**Tailor's scissors for home and workshop**

**Who needs it and why**
- People who sew at home and in small workshops. They cut cloth, paper card and film, often for hours at a time.
- Cheap scissors loosen, fold the cloth between the blades and can't be put right at home.

**Goals**
- Cut cleanly from heel to tip, with at least 90 mm of cutting edge.
- Thick seams need about 300 N at the edge. They must yield near the pivot to a hand force of 100 N.
- The user can reset the tightness without tools, and it stays as set.
- Closing on nothing takes less than 10 N at the loops.
- Much cutting is done on a table, one blade sliding under the cloth. The hand should hang as little as possible below that blade.

**Fit to the hand**
- Right-handed.
- Room for a thumb up to 23 mm across.
- Room for three fingers side by side, together 60 mm wide and each up to 15 mm thick.
- Soft to press on, and no skin pinched between the loops when shut.

**Limits**
- At most 260 mm long when shut, to fit a sewing drawer.
- At most 130 g.

**Loads and surroundings**
- Must survive a full squeeze of 150 N, wherever the cloth lies along the edge.
- Used indoors, beside steam irons and with damp hands. Rust must not mark the cloth.

**Business**
- 100,000 a year.
- Factory cost of 10 US dollars or less.
- Processes and suppliers are open.

# The design

### What the hand and the cloth ask

I place the pivot at the origin, with the tips towards +y and the scissors shut. The hand presses about 75 mm behind the pivot. A hand force of 100 N then gives 300 N at 100 × 75 / 300 = 25 mm along the blade, so a thick seam goes well back in the jaws.

The worst pivot load comes from a full squeeze on something hard at the heel of the edge, 13 mm out. The edge sees 150 × 75 / 13 = 865 N. The pivot carries that plus the hand, about 1,015 N.

### Where to put the pivot and the loops

| Choice | Alternative | Why it loses |
|---|---|---|
| 117 mm to the tip, hand at 75 mm, 235 mm overall | 103 mm to the tip, using all 260 mm | The hand moves back to about 114 mm. Spreading the loops by 50 mm then opens the blades 25 degrees, not 39, so each bite is shorter |
| Sideways offset mostly in the thumb half | Offset shared equally | The finger loop would hang 18 mm lower beside the blade on the table |
| Plastic loops on steel blades | Loops of 8 mm steel rod | About 290 mm × 50 mm² × 0.0077 g/mm³ = 112 g, which leaves 18 g for two blades |
| Blades blanked from strip | Forged blades | Each forging needs trimming and far more grinding, which the cost aim can't carry |
| Bolt and finger-turned nut | Rivet, or a slotted screw | A rivet can't be reset, and a screw needs a tool |

The thumb blade is the one that slides on the table. Its shank is cranked about 40 degrees to carry the thumb loop clear of the finger loop, and the finger blade's shank stays nearly straight. Seen from the hand, the finger blade lies to the right of the cut, so a right hand's natural twist presses the edges together.

### Two blades that must touch at one point

Both blades are 420 stainless, hardened to about 55 HRC: hard enough for an edge and chosen to resist rust near steam. They are ground from 2.5 mm strip to 2.3 mm. At 2.0 mm they would keep only (2.0 / 2.3)³ = 66% of their stiffness against cloth that wedges them apart.

The edges are slightly convex. A wide bevel at 13 degrees leaves about 1 mm of thickness at the edge, and a cutting bevel 35 degrees from square finishes it. Each blade is bowed towards the other, 0.9 mm at the free tip. The edges then press together where they cross, with an estimated 4 N, to be tested.

Behind the pivot the steel runs on into the handles as tangs. The finger shank is weakest about 52 mm back, where it is 6.6 mm wide. There a full squeeze gives 150 N × 23 mm / 16.7 mm³ = 207 MPa, while 420 at this hardness yields at about 1,400 MPa.

### A pivot that gives a little, then stops

From the back the stack is bolt head, nylon washer, finger blade, thumb blade, disc spring and nut. Two flats key the bolt to the thumb blade. The nut bears on that same blade, so opening and closing doesn't drag it round. The finger blade turns on the bolt's 4.9 mm journal in a 5 mm hole.

The nut squeezes the spring from 0.7 to 0.6 mm, for about 103 N. After another 0.05 mm, a tenth of a turn on the 0.5 mm pitch, its skirt meets the blade and the stack is solid. The spring takes up wear, and the solid stop keeps thick cloth from prising the blades far apart. The flats start 0.4 mm short of the thumb blade, so that blade seats on the other blade and not on a shoulder.

At the shear plane the bolt has 17 mm² of steel: 1,015 / 17 = 60 MPa. Even if it took the whole couple between the blades, 1,015 × 2.3 / 11 mm³ gives about 210 MPa, against the same 1,400 if it is hardened like the blades. A nylon pellet in the thread is meant to hold the nut's setting whatever the spring's force.

### Loops, liners and the end of the stroke

Each handle is moulded round its tang, and the plastic fills a 3 mm hole in the steel. This saves rivets and fitting. The web is 4.9 mm thick, with 1.3 mm over each face of the tang. The loops are 11 mm thick and lie in one plane, though the blades lie side by side.

Soft liners spread the pressure. A 1 mm rib round the inside of each loop keys the liner and keeps plastic between it and the tang.

A bump and a pad meet 71 mm behind the pivot. There each edge is about 0.8 mm past the centre line near the tip, so the last thread is cut. The loops stay about 4 mm apart. Steel lies 1 to 2 mm behind both stop faces, which helps to hold them in place as the plastic shrinks.

### Making 100,000 pairs a year

| Piece | Material | Process, and what it asks |
|---|---|---|
| Thumb blade, finger blade | 420 stainless | Blank, bow, size the pivot hole (broached for the thumb, reamed for the finger), harden, grind. One thickness, rounded corners, 0.5 mm of stock on the edge, a run-out for the wheel |
| Two handles | Polypropylene | Injection mould over the tang. Parting in the blade's inner face, draft both ways |
| Two liners | Thermoplastic elastomer | Second shot in the loop. Opening narrowest at the parting |
| Pivot bolt | 420 stainless | Cold head, roll the thread, drill, harden, passivate. Small head, no undercut |
| Tension nut | Zinc, chrome plated | Die cast with its teeth, drill, tap. Draft on all sides |

The washer (M5 nylon), the disc spring (stainless 1.4310, DIN 2093 B size, 10 × 5.2 × 0.4 mm) and the 2 × 2 mm pellet are bought. The blades get a copper-red titanium carbonitride coat, 0.5 µm thick, from an outside coater.

### Putting a pair together

1. Mould the handle and then the liner onto each finished blade.
2. Press the pellet into the bolt, add the washer and push the bolt through the finger blade.
3. Oil the journal and lay the thumb half over the flats, wide open so that the bowed edges don't bite.
4. Lay in the spring, hollow side up. Run the nut down to the blade and ease it a tenth of a turn.
5. Correct the bow by hand until the edges touch all along. Check that the tips cross, and trim the bump if they don't.

### Against the brief

| Target | Verdict |
|---|---|
| Edge at least 90 mm | Met: 104 mm |
| Cuts to the tips | Met as drawn. A stop 0.1 mm proud costs 0.1 × 117 / 71 = 0.16 mm of crossing. A clean cut from the heel on is still to be tested in cloth, card and film |
| 300 N from a 100 N hand | Met up to 25 mm from the pivot |
| Tightness reset without tools, and stays | Reset by hand: met. Friction of about 103 × 0.15 × 5 = 77 N mm and the pellet's 80 ask 157 / 11.8 = 13 N each of finger and thumb. Holding: to be tested |
| Closing under 10 N | To be tested. Oiled, the pivot takes about 103 × 0.15 × (4 + 8) / 75 = 2.5 N, and the edges add a little. A dry pivot uses most of the allowance |
| Hand low over the table | Partly missed: the finger loop reaches 16 mm below the lower blade's back when shut, and about 55 mm with the blades open 30 degrees. The user must lift the pivot or work at the table's edge. Before release both shanks must be cranked further, to carry both loops 16 mm higher: level with that back when shut, and still 55 − 16 × cos 30° = 41 mm below it when open. Tangs and weight then have to be worked out again |
| Right-handed | Met: the finger blade lies to the right of the cut |
| Thumb of 23 mm | Met: about 29 × 26 mm |
| Three fingers, 60 × 15 mm | Met: 68 mm long and about 20 mm wide, 17 mm at the front finger |
| Soft; no pinched skin | Lined loops and a 4 mm gap. The stop faces themselves still close: to be tested |
| 260 mm; 130 g | Met: 235 mm; 110 g |
| 150 N squeeze | Bolt and finger shank: met by the sums above. Thumb tang: met, at 150 × 14 / 9.6 = 220 MPa of the 1,400, even if its long prong takes the whole force. Blade points: not shown. They carry 150 × 75 / 117 = 96 N at the tip, and the slimmer thumb point must be worked out for that before release. Plastic: to be tested |
| No rust marks | Blades, bolt and disc spring are stainless; the pair is still to be tested. A phosphated spring would press 8% harder and cost less, but damp would rust it |
| 10 dollars | Not costed. Strip blades, moulded-on handles, a cast nut and standard bought parts serve it. Before release every piece, the coat and the hand correction must be priced and timed for 100,000 a year |

The change due before release isn't in the model yet: it still has the shanks without the further crank.

Some weak spots remain, and those that touch the brief stay open:
- The inner faces are ground flat, not hollow, and every pair needs its bow corrected by hand.
- The stops meet only where the two webs overlap in height, 2.6 mm at most, so the plastic may creep. If it does under load, both webs must be thickened there.
- The thumb tang's long prong is slim, because the loop leaves no more room.
- The far side of the finger loop may draw in as it cools. If the first mouldings leave less than 60 × 15 mm, the mould must be widened.
- The flats leave the bolt about 4 degrees of rock.
- The coat and the quench between shaped plates are extra costs.

design.py (build123d, millimetres) builds the pieces and their assembly, and ends with product, the parts list, where each made piece names the folder of its shop programs. Its other words: bodies: what moves as one, the first standing still; joins: how the copies of a body hold; joints: a tree, each at 0 in the pose drawn; holds_by: the pair that keeps a setting, or hand, or load; flexible: thin and springy; stops: copies that meet at the end of a range; order: each copy with the way it comes from, and how far; show: about six seconds of the product at work; stands: false if it is held, hung or bolted down; comes_out: pulls right out; yearly: how many are made in a year; spec: the ratings, loads, sizes and flows of such a product.

FILE: design.py
"""Bent-handle tailor's scissors, 235 mm.

The outlines are drawn with the scissors shut: the pivot is the z axis, the tips point to +y,
and the blades shear in the plane z = 0. side is 1 for the thumb half and -1 for the finger half.
"""
import math

from build123d import *


OPEN = 16
WIDEST = 132  # the thumb handle meets the back of the finger blade

# Blades. Outlines are corners (x, y, radius).
BLADE_T = 2.3  # ground from 2.5 strip
EDGE = [(8.1, -12, 30), (5.8, 60, 2000), (0.9, 121.5, 1.1)]  # heel, belly and tip of the blank
BACK = [(-3.7, 106, 80), (-7.5, 58, 900)]
THUMB_POINT = [(*EDGE[2][:2], 0.9), (-4.3, 100, 110)]  # the thumb blade ends in a slimmer point than the finger blade
# Free, each blade is bowed toward the other, its tip by 0.9, so the edges press with about 4 N where they cross.
# The bow is held in the quench, and each assembled pair is corrected by hand
SET_ANGLE, SET_FROM, SET_TO = 0.9, 15, 105  # degrees, over this stretch of y; drawn sprung flat
EDGE_STOCK = 0.5  # ground off the blanked edge, well past its torn zone
EDGE_ANGLE, EDGE_START = 55, 13  # cutting bevel, 35 degrees from square
BEVEL_ANGLE, BEVEL_START, BEVEL_LAND = 13, 20, 1  # wide bevel, and the thickness that it leaves at the edge
RUN_OUT_R = 5  # where the wheel leaves the edge
THUMB_SHANK = [(-8.6, -16, 14), (2.8, -30.8, 60), (20, -48.5, 6)]
THUMB_TANG = [(22, -72, 6), (24.2, -78.8, 1.2), (26.7, -78.2, 1.2), (25.3, -71.5, 20), (25.8, -60.5, 30), (31, -48.3, 6.5),
              (43.3, -53.8, 1.5), (44.9, -50.7, 1.5), (34.5, -45.2, 5)]  # a fork round the loop, which backs the stop and the thumb
THUMB_CRANK = (8.2, -15.2, 8)
THUMB_KEY = (28, -47.5)  # the hole that the handle's plastic fills
THUMB_HOLD = (22, -65)  # on the long prong, beside the stop: the thumb handle's origin, toward which it shrinks
FINGER_SHANK = [(7.6, -9, 80)]
FINGER_TANG = [(19, -73, 2), (16.6, -78.5, 6), (17.3, -85, 20), (19.4, -90.5, 1.4), (16.4, -91.8, 1.4), (13.2, -83.5, 20),
               (8.8, -52, 30), (4, -41, 12), (-9.5, -35.5, 1.5), (-4, -24.5, 3)]  # backs the stop and the rear fingers
FINGER_KEY = (-1.5, -32)
KEY_D = 3

# Handles and liners. Outlines are the control points of closed curves, counter-clockwise.
STOP_X, STOP_Y, STOP_L = 20.7, -71, 16  # where bump and pad meet, and the length over which they are flattened
PAD_X, BUMP_X = STOP_X - 0.4, STOP_X + 0.4  # their crowns before that
THUMB_WEB = [(32.5, -42.5), (27.5, -43.5), (24, -46.5), (23.5, -53.5), (23.2, -62.5), (23, -65.5), (PAD_X, -66), (PAD_X, -68.5),
             (PAD_X, -71), (PAD_X, -74.5), (23, -76), (23, -79), (24.5, -86.5), (25.5, -97), (35, -100.5), (51, -97.5),
             (62.5, -86), (62.5, -70.5), (52.5, -54), (38.5, -45)]
THUMB_SEAM = [(34, -49), (28.5, -54), (24.5, -67), (26.5, -82), (32, -90.5), (43, -93), (53.5, -88), (59.5, -76.5), (55, -65), (45, -54.5)]
THUMB_OPENING = [(37.5, -57.5), (32.5, -60), (27.5, -68), (29, -79.5), (34.5, -86), (44, -88), (51, -84.5), (55.5, -76), (52.5, -65.5), (44.5, -58.5)]
FINGER_WEB = [(-6, -20.8), (-6.8, -24.5), (-8.5, -30.5), (-16.5, -35), (-23.5, -46), (-26, -64), (-21, -86.5), (-14, -105),
              (0.5, -118.5), (13, -119), (23, -111), (25.5, -101.5), (20.5, -90), (17, -80.5), (19.5, -77), (BUMP_X, -74),
              (BUMP_X, -71), (BUMP_X, -68), (18, -66), (15, -64.5), (13.5, -60.5), (10, -50.5), (9, -43.5), (9.5, -40.5),
              (7.5, -38), (-3.2, -25)]
FINGER_SEAM = [(-17.5, -85), (-12, -101.5), (-0.5, -113.5), (8.5, -115), (17, -111), (21, -99), (13, -89.5), (10.5, -74),
               (8, -54.5), (2, -41.5), (-5.5, -37.5), (-15, -40.5), (-20, -51), (-22.5, -67)]
FINGER_OPENING = [(-13, -84), (-7.5, -99.5), (1, -108), (8, -110.5), (13.5, -107.5), (17, -100), (11, -91.5), (4, -77),
                  (3.5, -54.5), (0, -45), (-6, -42.5), (-11.5, -44), (-15, -52.5), (-17.5, -65.5)]
COVER = 1.3  # plastic on each face of the tang
WEB_ROUND = 1  # how far the web's rounded edge falls back
LOOP_H = 5.5  # half the thickness over the loops
BEAD_W, BEAD_TOP = 2.1, 0.6  # the raised bead round the liner: at its foot, and its flat top
RIB_H, RIB_W, RIB_FOOT = 1, 6, 8  # keys the liner in the loop, and keeps it off the tang
LINER_TOP = 0.25  # share of the liner's width that lies flat beside the bead
DRAFT, STOP_DRAFT = 2, 1  # in the loop and on the stops

# Pivot. Two flats key the bolt to the thumb blade, and a nylon pellet locks the nut on it. The thread is M4 x 0.5 (ISO 261 fine).
THREAD_D, PITCH, THREAD_L = 4, 0.5, 4  # one diameter of full thread in the nut
HOLE_D, FLATS = 5, 4.1  # both blades' sized holes; the thumb blade's has flats, and its round sides take the cutting force
PLAY = 0.1  # of the hardened bolt in the hardened holes
TAKE_UP = 0.4  # the flats begin short of the thumb blade, so the spring's whole force presses the blades together
LEAD_ANGLE = 30  # the cone from shank to thread, which leads the blades on
BREAK = 0.3  # of edges on bolt and nut
HEAD_D, HEAD_H, HEAD_RIM, HEAD_FILLET = 9, 1.8, 0.9, 0.25
PELLET_D, PELLET_HOLE, PELLET_L = 2, 1.9, 2  # the nut's thread bites 0.25 into it, and then takes about 0.08 Nm to turn
NYLON_D, NYLON_BORE, NYLON_T = 10, 5.3, 1  # M5 washer
DISC_D, DISC_BORE, DISC_T, DISC_FREE = 10, 5.2, 0.4, 0.7  # disc spring DIN 2093 B 10
DISC_FITTED = 0.6  # in stainless steel it presses with 103 N
NUT_GAP = 0.05  # all that the blades can give: the nut's skirt then bears, at 143 N, and the stack is solid
NUT_D, DOME_D, EYE_D = 12.5, 9.6, 2.4
TEETH, TEETH_D = 36, 11.8
NUT_DRAFT = 3
GROOVE = [(0.1, 0.4), (-0.4, 0.05), (-0.4, -0.05), (0.1, -0.4)]  # between two teeth, from the rim
FLANGE_H, RIM_H, DOME_H = 1.6, 5.8, 2
SEAT_D, SEAT_H = DISC_D + 0.4, DISC_FITTED - NUT_GAP  # the spring's recess under the nut
MOUTH_D = 5.6  # countersink that clears the bolt's cone
THREAD_FROM = SEAT_H + (MOUTH_D - THREAD_D) / 2
TAP_L, BORE_L = (THREAD_FROM + THREAD_L + spare * PITCH for spare in (1.5, 3))
HEAD_SEAT = BLADE_T + NYLON_T
JOURNAL_D, JOURNAL_L = HOLE_D - PLAY, HEAD_SEAT - TAKE_UP
SHANK_L = HEAD_SEAT + BLADE_T
LEAD_END = SHANK_L + (JOURNAL_D - THREAD_D) / 2 / math.tan(math.radians(LEAD_ANGLE))
BOLT_L = SHANK_L + NUT_GAP + THREAD_FROM + THREAD_L
PELLET_Z = BOLT_L - THREAD_L / 2


def blade_outline(side):
    """The blank's corners. Both blades have the same cutting edge, the one turned over."""
    if side > 0:
        return [THUMB_CRANK, EDGE[1], *THUMB_POINT, BACK[1], *THUMB_SHANK, *THUMB_TANG]
    return [(-x, y, r) for x, y, r in EDGE + BACK] + FINGER_SHANK + FINGER_TANG


def wheel_path(start):
    """The grinding wheel's way along the thumb blade's edge: in on a curve at start, out past the tip."""
    heel, belly, tip = (Vector(x - EDGE_STOCK, y) for x, y, _ in EDGE)
    along = (belly - heel).normalized()
    begin = heel + along * (start - heel.Y)
    across = along.rotate(Axis.Z, -90)
    with BuildLine() as path:
        RadiusArc(begin + (across - along) * RUN_OUT_R, begin, RUN_OUT_R)
        Bezier(begin, belly, tip)
    return path.wire()


def bevel(start, angle, land):
    """What the wheel takes off the thumb blade."""
    path, slope = wheel_path(start), math.tan(math.radians(angle))
    top, outside = BLADE_T + 0.2, -2 * EDGE_STOCK
    with BuildPart() as ground:
        with BuildSketch(Plane(path @ 0, x_dir=(path % 0).rotate(Axis.Z, 90), z_dir=path % 0)):
            Polygon((outside, land + outside * slope), ((top - land) / slope, top), (outside, top), align=None)
        sweep(path=path)
    return ground.part


def pivot_hole(side):
    with BuildSketch() as hole:
        Circle(HOLE_D / 2)
        if side > 0:
            Rectangle(2 * HOLE_D, FLATS, mode=Mode.INTERSECT)
    return hole.sketch


def blade(side, key):
    outline, hole = blade_outline(side), pivot_hole(side)
    bevels = [bevel(EDGE_START, EDGE_ANGLE, 0), bevel(BEVEL_START, BEVEL_ANGLE, BEVEL_LAND)]
    with BuildPart() as steel:
        with BuildSketch():
            with BuildLine():
                FilletPolyline([p[:2] for p in outline], radius=[p[2] for p in outline], close=True)
            make_face()
            with Locations(key):
                Circle(KEY_D / 2, mode=Mode.SUBTRACT)
            add(hole, mode=Mode.SUBTRACT)
        extrude(amount=BLADE_T, dir=(0, 0, side))
        for cut in bevels:
            add(cut.rotate(Axis.Y, 90 - 90 * side), mode=Mode.SUBTRACT)
    return steel.part


def make_thumb_blade():
    return blade(1, THUMB_KEY)


def make_finger_blade():
    return blade(-1, FINGER_KEY)


def inset(points, by):
    """Control points moved inward."""
    p = [Vector(q) for q in points]
    normals = [(b - a).normalized().rotate(Axis.Z, 90) for a, b in zip(p, p[1:] + p[:1])]
    return [q + (m + n) * (by / (1 + m.dot(n))) for q, m, n in zip(p, normals[-1:] + normals, normals)]


def section(points, z):
    """The face inside a closed curve, at height z."""
    return Face(Wire(Edge.make_bspline([(p.X, p.Y, z) for p in points], range(len(points) + 1), 3, periodic=True)))


def crown(fullness):
    """Rows (fall back, rise), each from 0 to 1, of a rounded edge that leaves the parting with draft. Fullness 2 is an ellipse."""
    turns = [math.radians(a) for a in (0, 4, 13, 26, 41, 56, 68, 78)]
    rows = [(1 - math.cos(a) ** (2 / fullness), math.sin(a) ** (2 / fullness)) for a in turns]
    return [((back + 0.1 * rise) / (rows[-1][0] + 0.1 * rows[-1][1]), rise / rows[-1][1]) for back, rise in rows]


def solid_handle(side, web, seam):
    """Web, bead and flat stop face, with the loop still filled."""
    lean = side * LOOP_H * math.tan(math.radians(STOP_DRAFT))
    with BuildPart() as body:
        for high in (side * (BLADE_T + COVER), -side * COVER):
            loft([section(inset(web, WEB_ROUND * back), high * rise) for back, rise in crown(3)])
        for high in (LOOP_H, -LOOP_H):
            loft([section(inset(seam, (BEAD_W - BEAD_TOP) * back - BEAD_W), high * rise) for back, rise in crown(4)])
        with BuildSketch(Plane.XZ.offset(-STOP_Y)):
            with Locations((STOP_X, 0)):
                Polygon(*[(lean, LOOP_H), (-side, LOOP_H), (-side, -LOOP_H), (lean, -LOOP_H), (0, 0)][::side], align=None)
        extrude(amount=STOP_L / 2, both=True, mode=Mode.SUBTRACT)
    return body.part


def loop_room(seam):
    """The room in the loop, with draft to both sides and a rib round its middle."""
    lean = math.tan(math.radians(DRAFT))
    half = [(lean * (LOOP_H - z) + rib, z) for rib, z in ((RIB_H, 0), (RIB_H, RIB_W / 2), (0, RIB_FOOT / 2), (0, LOOP_H))]
    rows = [(by, -z) for by, z in half[:0:-1]] + half
    with BuildPart() as room:
        loft([section(inset(seam, by), z) for by, z in rows], ruled=True)
    return room.part


def finger_room(seam, opening):
    """The opening in the liner: narrowest in the middle, and rounded out to both faces."""
    turns = [math.radians(a) for a in range(-80, 81, 16)]
    rows = [((1 - LINER_TOP) * (1 - math.cos(a)) / (1 - math.cos(turns[-1])), LOOP_H * math.sin(a) / math.sin(turns[-1])) for a in turns]
    with BuildPart() as room:
        loft([section([Vector(o) + (Vector(s) - Vector(o)) * share for o, s in zip(opening, seam)], z) for share, z in rows])
    return room.part


def handle(side, web, seam, steel, origin=(0, 0)):
    body, room = solid_handle(side, web, seam), loop_room(seam)
    with BuildPart() as grip:
        with Locations(-Vector(origin)):
            add(body)
            add(room, mode=Mode.SUBTRACT)
            add(steel, mode=Mode.SUBTRACT)
    return grip.part


def make_thumb_handle():
    return handle(1, THUMB_WEB, THUMB_SEAM, make_thumb_blade(), THUMB_HOLD)


def make_finger_handle():
    return handle(-1, FINGER_WEB, FINGER_SEAM, make_finger_blade())


def liner(seam, opening):
    outer, inner = loop_room(seam), finger_room(seam, opening)
    with BuildPart() as ring:
        add(outer)
        add(inner, mode=Mode.SUBTRACT)
    return ring.part


def make_thumb_liner():
    return liner(THUMB_SEAM, THUMB_OPENING)


def make_finger_liner():
    return liner(FINGER_SEAM, FINGER_OPENING)


def drill_point(diameter):
    return diameter / 2 * math.tan(math.radians(90 - 118 / 2))


def bolt_blank(thread_d):
    """Domed head, journal, flats, cone and threaded end. z = 0 under the head."""
    journal, thread = JOURNAL_D / 2, thread_d / 2
    lead_end = SHANK_L + (journal - thread) / math.tan(math.radians(LEAD_ANGLE))
    with BuildPart() as bolt:
        with BuildSketch(Plane.XZ):
            with BuildLine():
                Polyline((HEAD_D / 2, -HEAD_RIM), (HEAD_D / 2, 0), (journal, 0), (journal, SHANK_L), (thread, lead_end),
                         (thread, BOLT_L - BREAK), (THREAD_D / 2 - BREAK, BOLT_L), (0, BOLT_L), (0, -HEAD_H))
                TangentArc((0, -HEAD_H), (HEAD_D / 2, -HEAD_RIM), tangent=(1, 0))
            make_face()
            fillet(vertices().sort_by_distance((journal, 0))[0], HEAD_FILLET)
        revolve(axis=Axis.Z)
        with BuildSketch(Plane.XY.offset(JOURNAL_L)):
            Circle(HOLE_D)
            Rectangle(2 * HOLE_D, FLATS - PLAY, mode=Mode.SUBTRACT)
        extrude(amount=LEAD_END - JOURNAL_L, mode=Mode.SUBTRACT)
    return bolt.part


def cross_hole(diameter):
    """A blind drilled hole in the thread's side, along x."""
    floor = THREAD_D / 2 - PELLET_L
    with BuildPart() as hole:
        with BuildSketch():
            Polygon((floor - drill_point(PELLET_HOLE), 0), (THREAD_D, 0), (THREAD_D, diameter / 2), (floor, diameter / 2), align=None)
        revolve(axis=Axis.X)
    return hole.part


def make_pivot_bolt():
    blank, hole = bolt_blank(THREAD_D), cross_hole(PELLET_HOLE)
    with BuildPart() as bolt:
        add(blank)
        with Locations((0, 0, PELLET_Z)):
            add(hole, mode=Mode.SUBTRACT)
    return bolt.part


def make_lock_pellet():
    """As pressed into the bolt: home on the hole's floor, and flush with the thread's crests."""
    plug = cross_hole(PELLET_D)
    with BuildPart() as pellet:
        add(plug)
        Cylinder(THREAD_D / 2, THREAD_D, rotation=(0, 0, 180), mode=Mode.INTERSECT)
    return pellet.part


def nut_casting():
    """The nut before it is drilled and tapped. z = 0 at the skirt's lower face."""
    top, lean = RIM_H + DOME_H, math.tan(math.radians(NUT_DRAFT))
    rim = TEETH_D / 2 - lean * (RIM_H - FLANGE_H)
    with BuildPart() as groove:
        with BuildSketch(Plane.XY.offset(FLANGE_H)):
            with Locations((TEETH_D / 2, 0)):
                Polygon(*GROOVE, align=None)
        extrude(amount=RIM_H, dir=(-lean, 0, 1))
    with BuildPart() as nut:
        with BuildSketch(Plane.XZ):
            with BuildLine():
                Polyline((0, top), (0, SEAT_H), (SEAT_D / 2 - lean * SEAT_H, SEAT_H), (SEAT_D / 2, 0), (NUT_D / 2 - BREAK, 0),
                         (NUT_D / 2, BREAK), (NUT_D / 2 - lean * (FLANGE_H - BREAK), FLANGE_H), (TEETH_D / 2, FLANGE_H),
                         (rim + lean * BREAK, RIM_H - BREAK), (rim - BREAK, RIM_H), (DOME_D / 2, RIM_H))
                TangentArc((0, top), (DOME_D / 2, RIM_H), tangent=(1, 0))
            make_face()
        revolve(axis=Axis.Z)
        with PolarLocations(0, TEETH):
            add(groove.part, mode=Mode.SUBTRACT)
        Hole(EYE_D / 2)
    return nut.part


def make_tension_nut():
    casting, core = nut_casting(), (THREAD_D - PITCH) / 2
    with BuildPart() as nut:
        add(casting)
        with BuildSketch(Plane.XZ):
            Polygon((0, SEAT_H), (MOUTH_D / 2, SEAT_H), (THREAD_D / 2, THREAD_FROM), (THREAD_D / 2, TAP_L), (core, TAP_L), (core, BORE_L),
                    (0, BORE_L + drill_point(2 * core)), align=None)
        revolve(axis=Axis.Z, mode=Mode.SUBTRACT)
    return nut.part


def make_sliding_washer():
    with BuildPart() as washer:
        with BuildSketch():
            Circle(NYLON_D / 2)
            Circle(NYLON_BORE / 2, mode=Mode.SUBTRACT)
        extrude(amount=NYLON_T)
    return washer.part


def make_disc_spring():
    """Its inner edge stands on z = 0."""
    # Drawn free, as sold; the nut presses its rim down to DISC_FITTED
    with BuildPart() as disc:
        with BuildSketch(Plane.XZ):
            Polygon((DISC_BORE / 2, 0), (DISC_D / 2, DISC_FREE - DISC_T), (DISC_D / 2, DISC_FREE), (DISC_BORE / 2, DISC_T), align=None)
        revolve(axis=Axis.Z)
    return disc.part


def moulded_on(half):
    """The steps that build one half: its blade, then the two shots."""
    return [{"put": [f"{half} blade-1"]}, *({"put": [f"{half} {shot}-1"], "from": [0, 0, 1], "travel": 20} for shot in ("handle", "liner"))]


if __name__ == "__main__":
    thumb, finger = Pos(0, 0, LOOP_H) * Rot(0, 0, OPEN / 2), Pos(0, 0, LOOP_H) * Rot(0, 0, -OPEN / 2)
    assembly = Compound(children=[
        finger * make_finger_blade(),  # Finger blade-1
        finger * make_finger_handle(),  # Finger handle-1
        finger * make_finger_liner(),  # Finger liner-1
        thumb * make_thumb_blade(),  # Thumb blade-1
        thumb * Pos(*THUMB_HOLD) * make_thumb_handle(),  # Thumb handle-1
        thumb * make_thumb_liner(),  # Thumb liner-1
        thumb * Pos(0, 0, -HEAD_SEAT) * make_pivot_bolt(),  # Pivot bolt-1
        thumb * Pos(0, 0, -HEAD_SEAT) * make_sliding_washer(),  # Sliding washer-1
        thumb * Pos(0, 0, PELLET_Z - HEAD_SEAT) * make_lock_pellet(),  # Lock pellet-1
        thumb * Pos(0, 0, BLADE_T) * make_disc_spring(),  # Disc spring-1
        thumb * Pos(0, 0, BLADE_T + NUT_GAP) * make_tension_nut(),  # Tension nut-1
    ])

TITANIUM = "#a5622c titanium"  # copper-red titanium carbonitride, 0.5 um, from an outside vapour coater; it is no step of the blades' route
GREY, ORANGE = "#aa9f9c plastic", "#ff4a12 plastic"
PIVOT, UP, SIDEWAYS = [0, 0, LOOP_H], [0, 0, 1], list(Vector(1, 0, 0).rotate(Axis.Z, OPEN / 2))
TIGHT = -360 * NUT_GAP / PITCH  # the nut's skirt meets the blade
product = {
    "name": "Tailor's scissors, 235 mm",
    "yearly": 100000,
    "pieces": {
        "Thumb blade": {"folder": "thumb_blade", "material": "stainless steel 420", "finish": TITANIUM},
        "Finger blade": {"folder": "finger_blade", "material": "stainless steel 420", "finish": TITANIUM},
        "Thumb handle": {"folder": "thumb_handle", "material": "PP", "finish": GREY},
        "Finger handle": {"folder": "finger_handle", "material": "PP", "finish": GREY},
        "Thumb liner": {"folder": "thumb_liner", "material": "TPE", "finish": ORANGE},
        "Finger liner": {"folder": "finger_liner", "material": "TPE", "finish": ORANGE},
        "Pivot bolt": {"folder": "pivot_bolt", "material": "stainless steel 420", "finish": "stainless steel",
                       "threads": [{"male": True, "d": THREAD_D, "pitch": PITCH, "from": [0, 0, BOLT_L], "to": [0, 0, LEAD_END + PITCH]}]},
        "Tension nut": {"folder": "tension_nut", "material": "zinc", "finish": "chrome",
                        "threads": [{"male": False, "d": THREAD_D, "pitch": PITCH, "from": [0, 0, THREAD_FROM], "to": [0, 0, TAP_L]}]},
        "Sliding washer": {"bought": "NYLON M5", "finish": "white nylon"},
        "Lock pellet": {"bought": "nylon thread-locking pellet 2 x 2", "material": "PA6", "finish": "white nylon", "grams": 0.01},
        "Disc spring": {"bought": "disc spring DIN 2093 B, 10 x 5.2 x 0.4, stainless, 193 N", "material": "stainless steel 1.4310",
                        "finish": "stainless steel", "grams": 0.18, "flexible": True},
    },
    "bodies": {"finger half": ["Finger blade-1", "Finger handle-1", "Finger liner-1"],
               "thumb half": ["Thumb blade-1", "Thumb handle-1", "Thumb liner-1", "Disc spring-1"],
               "bolt": ["Pivot bolt-1", "Lock pellet-1", "Sliding washer-1"],
               "nut": ["Tension nut-1"]},
    "joins": [*([f"{half} {outer}-1", f"{half} {inner}-1", "overmould"]
                for half in ("Thumb", "Finger") for outer, inner in (("handle", "blade"), ("liner", "handle"))),
              ["Lock pellet-1", "Pivot bolt-1", "press"]],
    # The finger blade turns on the bolt's oiled journal; the spring's force on the blades' inner faces holds any opening.
    "joints": [{"name": "open", "type": "hinge", "on": "finger half", "moves": "bolt", "at": PIVOT, "axis": UP,
                "range": [-OPEN, WIDEST - OPEN], "holds_by": ["Thumb blade-1", "Finger blade-1"]},
               # The thumb blade slides on the bolt's flats, so the spring takes up wear.
               {"name": "give", "type": "slide", "on": "bolt", "moves": "thumb half", "at": PIVOT, "axis": UP,
                "range": [0, NUT_GAP], "holds_by": ["Disc spring-1", "Tension nut-1"]},  # less as the nut is tightened
               # The pellet holds the nut at any setting. In the 4 degrees of play at the flats, bolt and nut rock as one.
               {"name": "tension", "type": "screw", "on": "bolt", "moves": "nut", "at": PIVOT, "axis": UP, "pitch": PITCH,
                "range": [TIGHT, 360 * (THREAD_FROM + THREAD_L) / PITCH], "comes_out": True, "holds_by": ["Lock pellet-1", "Tension nut-1"]}],

    "stops": [{"joint": "open", "at": -OPEN, "between": ["Thumb handle-1", "Finger handle-1"]},
              {"joint": "open", "at": WIDEST - OPEN, "between": ["Thumb handle-1", "Finger blade-1"]},
              {"joint": "give", "at": 0, "between": ["Thumb blade-1", "Finger blade-1"]},
              {"joint": "give", "at": NUT_GAP, "between": ["Thumb blade-1", "Tension nut-1"]},
              {"joint": "tension", "at": TIGHT, "between": ["Tension nut-1", "Thumb blade-1"]}],

    "order": [{"group": "thumb", "steps": moulded_on("Thumb")},
              *moulded_on("Finger"),
              {"group": "bolt", "steps": [{"put": ["Pivot bolt-1"]}, {"put": ["Lock pellet-1"], "from": SIDEWAYS, "travel": 5},
                                          {"put": ["Sliding washer-1"], "from": UP, "travel": 15}]},
              {"put": ["@bolt"], "from": [0, 0, -1], "travel": 20},  # journal and ride are oiled
              {"put": ["@thumb"], "from": UP, "travel": 20},  # laid on wide open, so that the bowed edges don't bite
              {"put": ["Disc spring-1"], "from": UP, "travel": 10},  # hollow side up
              {"put": ["Tension nut-1"], "from": UP, "travel": 15}],  # run down to the blade and eased a tenth of a turn
    "show": [{"move": {"open": 52}, "seconds": 1.4}, {"move": {"open": -OPEN}, "seconds": 1.2}, {"move": {"tension": TIGHT / 2}, "seconds": 0.7},
             {"move": {"open": 25}, "seconds": 0.9}, {"move": {"open": -OPEN}, "seconds": 1}, {"move": {"open": 0, "tension": 0}, "seconds": 0.8}],
    "stands": False,  # held in the hand
    "spec": {"size": [None, 235, None], "grams": 110, "loads": [{"joint": "open", "newtons": 150}]},  # a hand's full squeeze
}
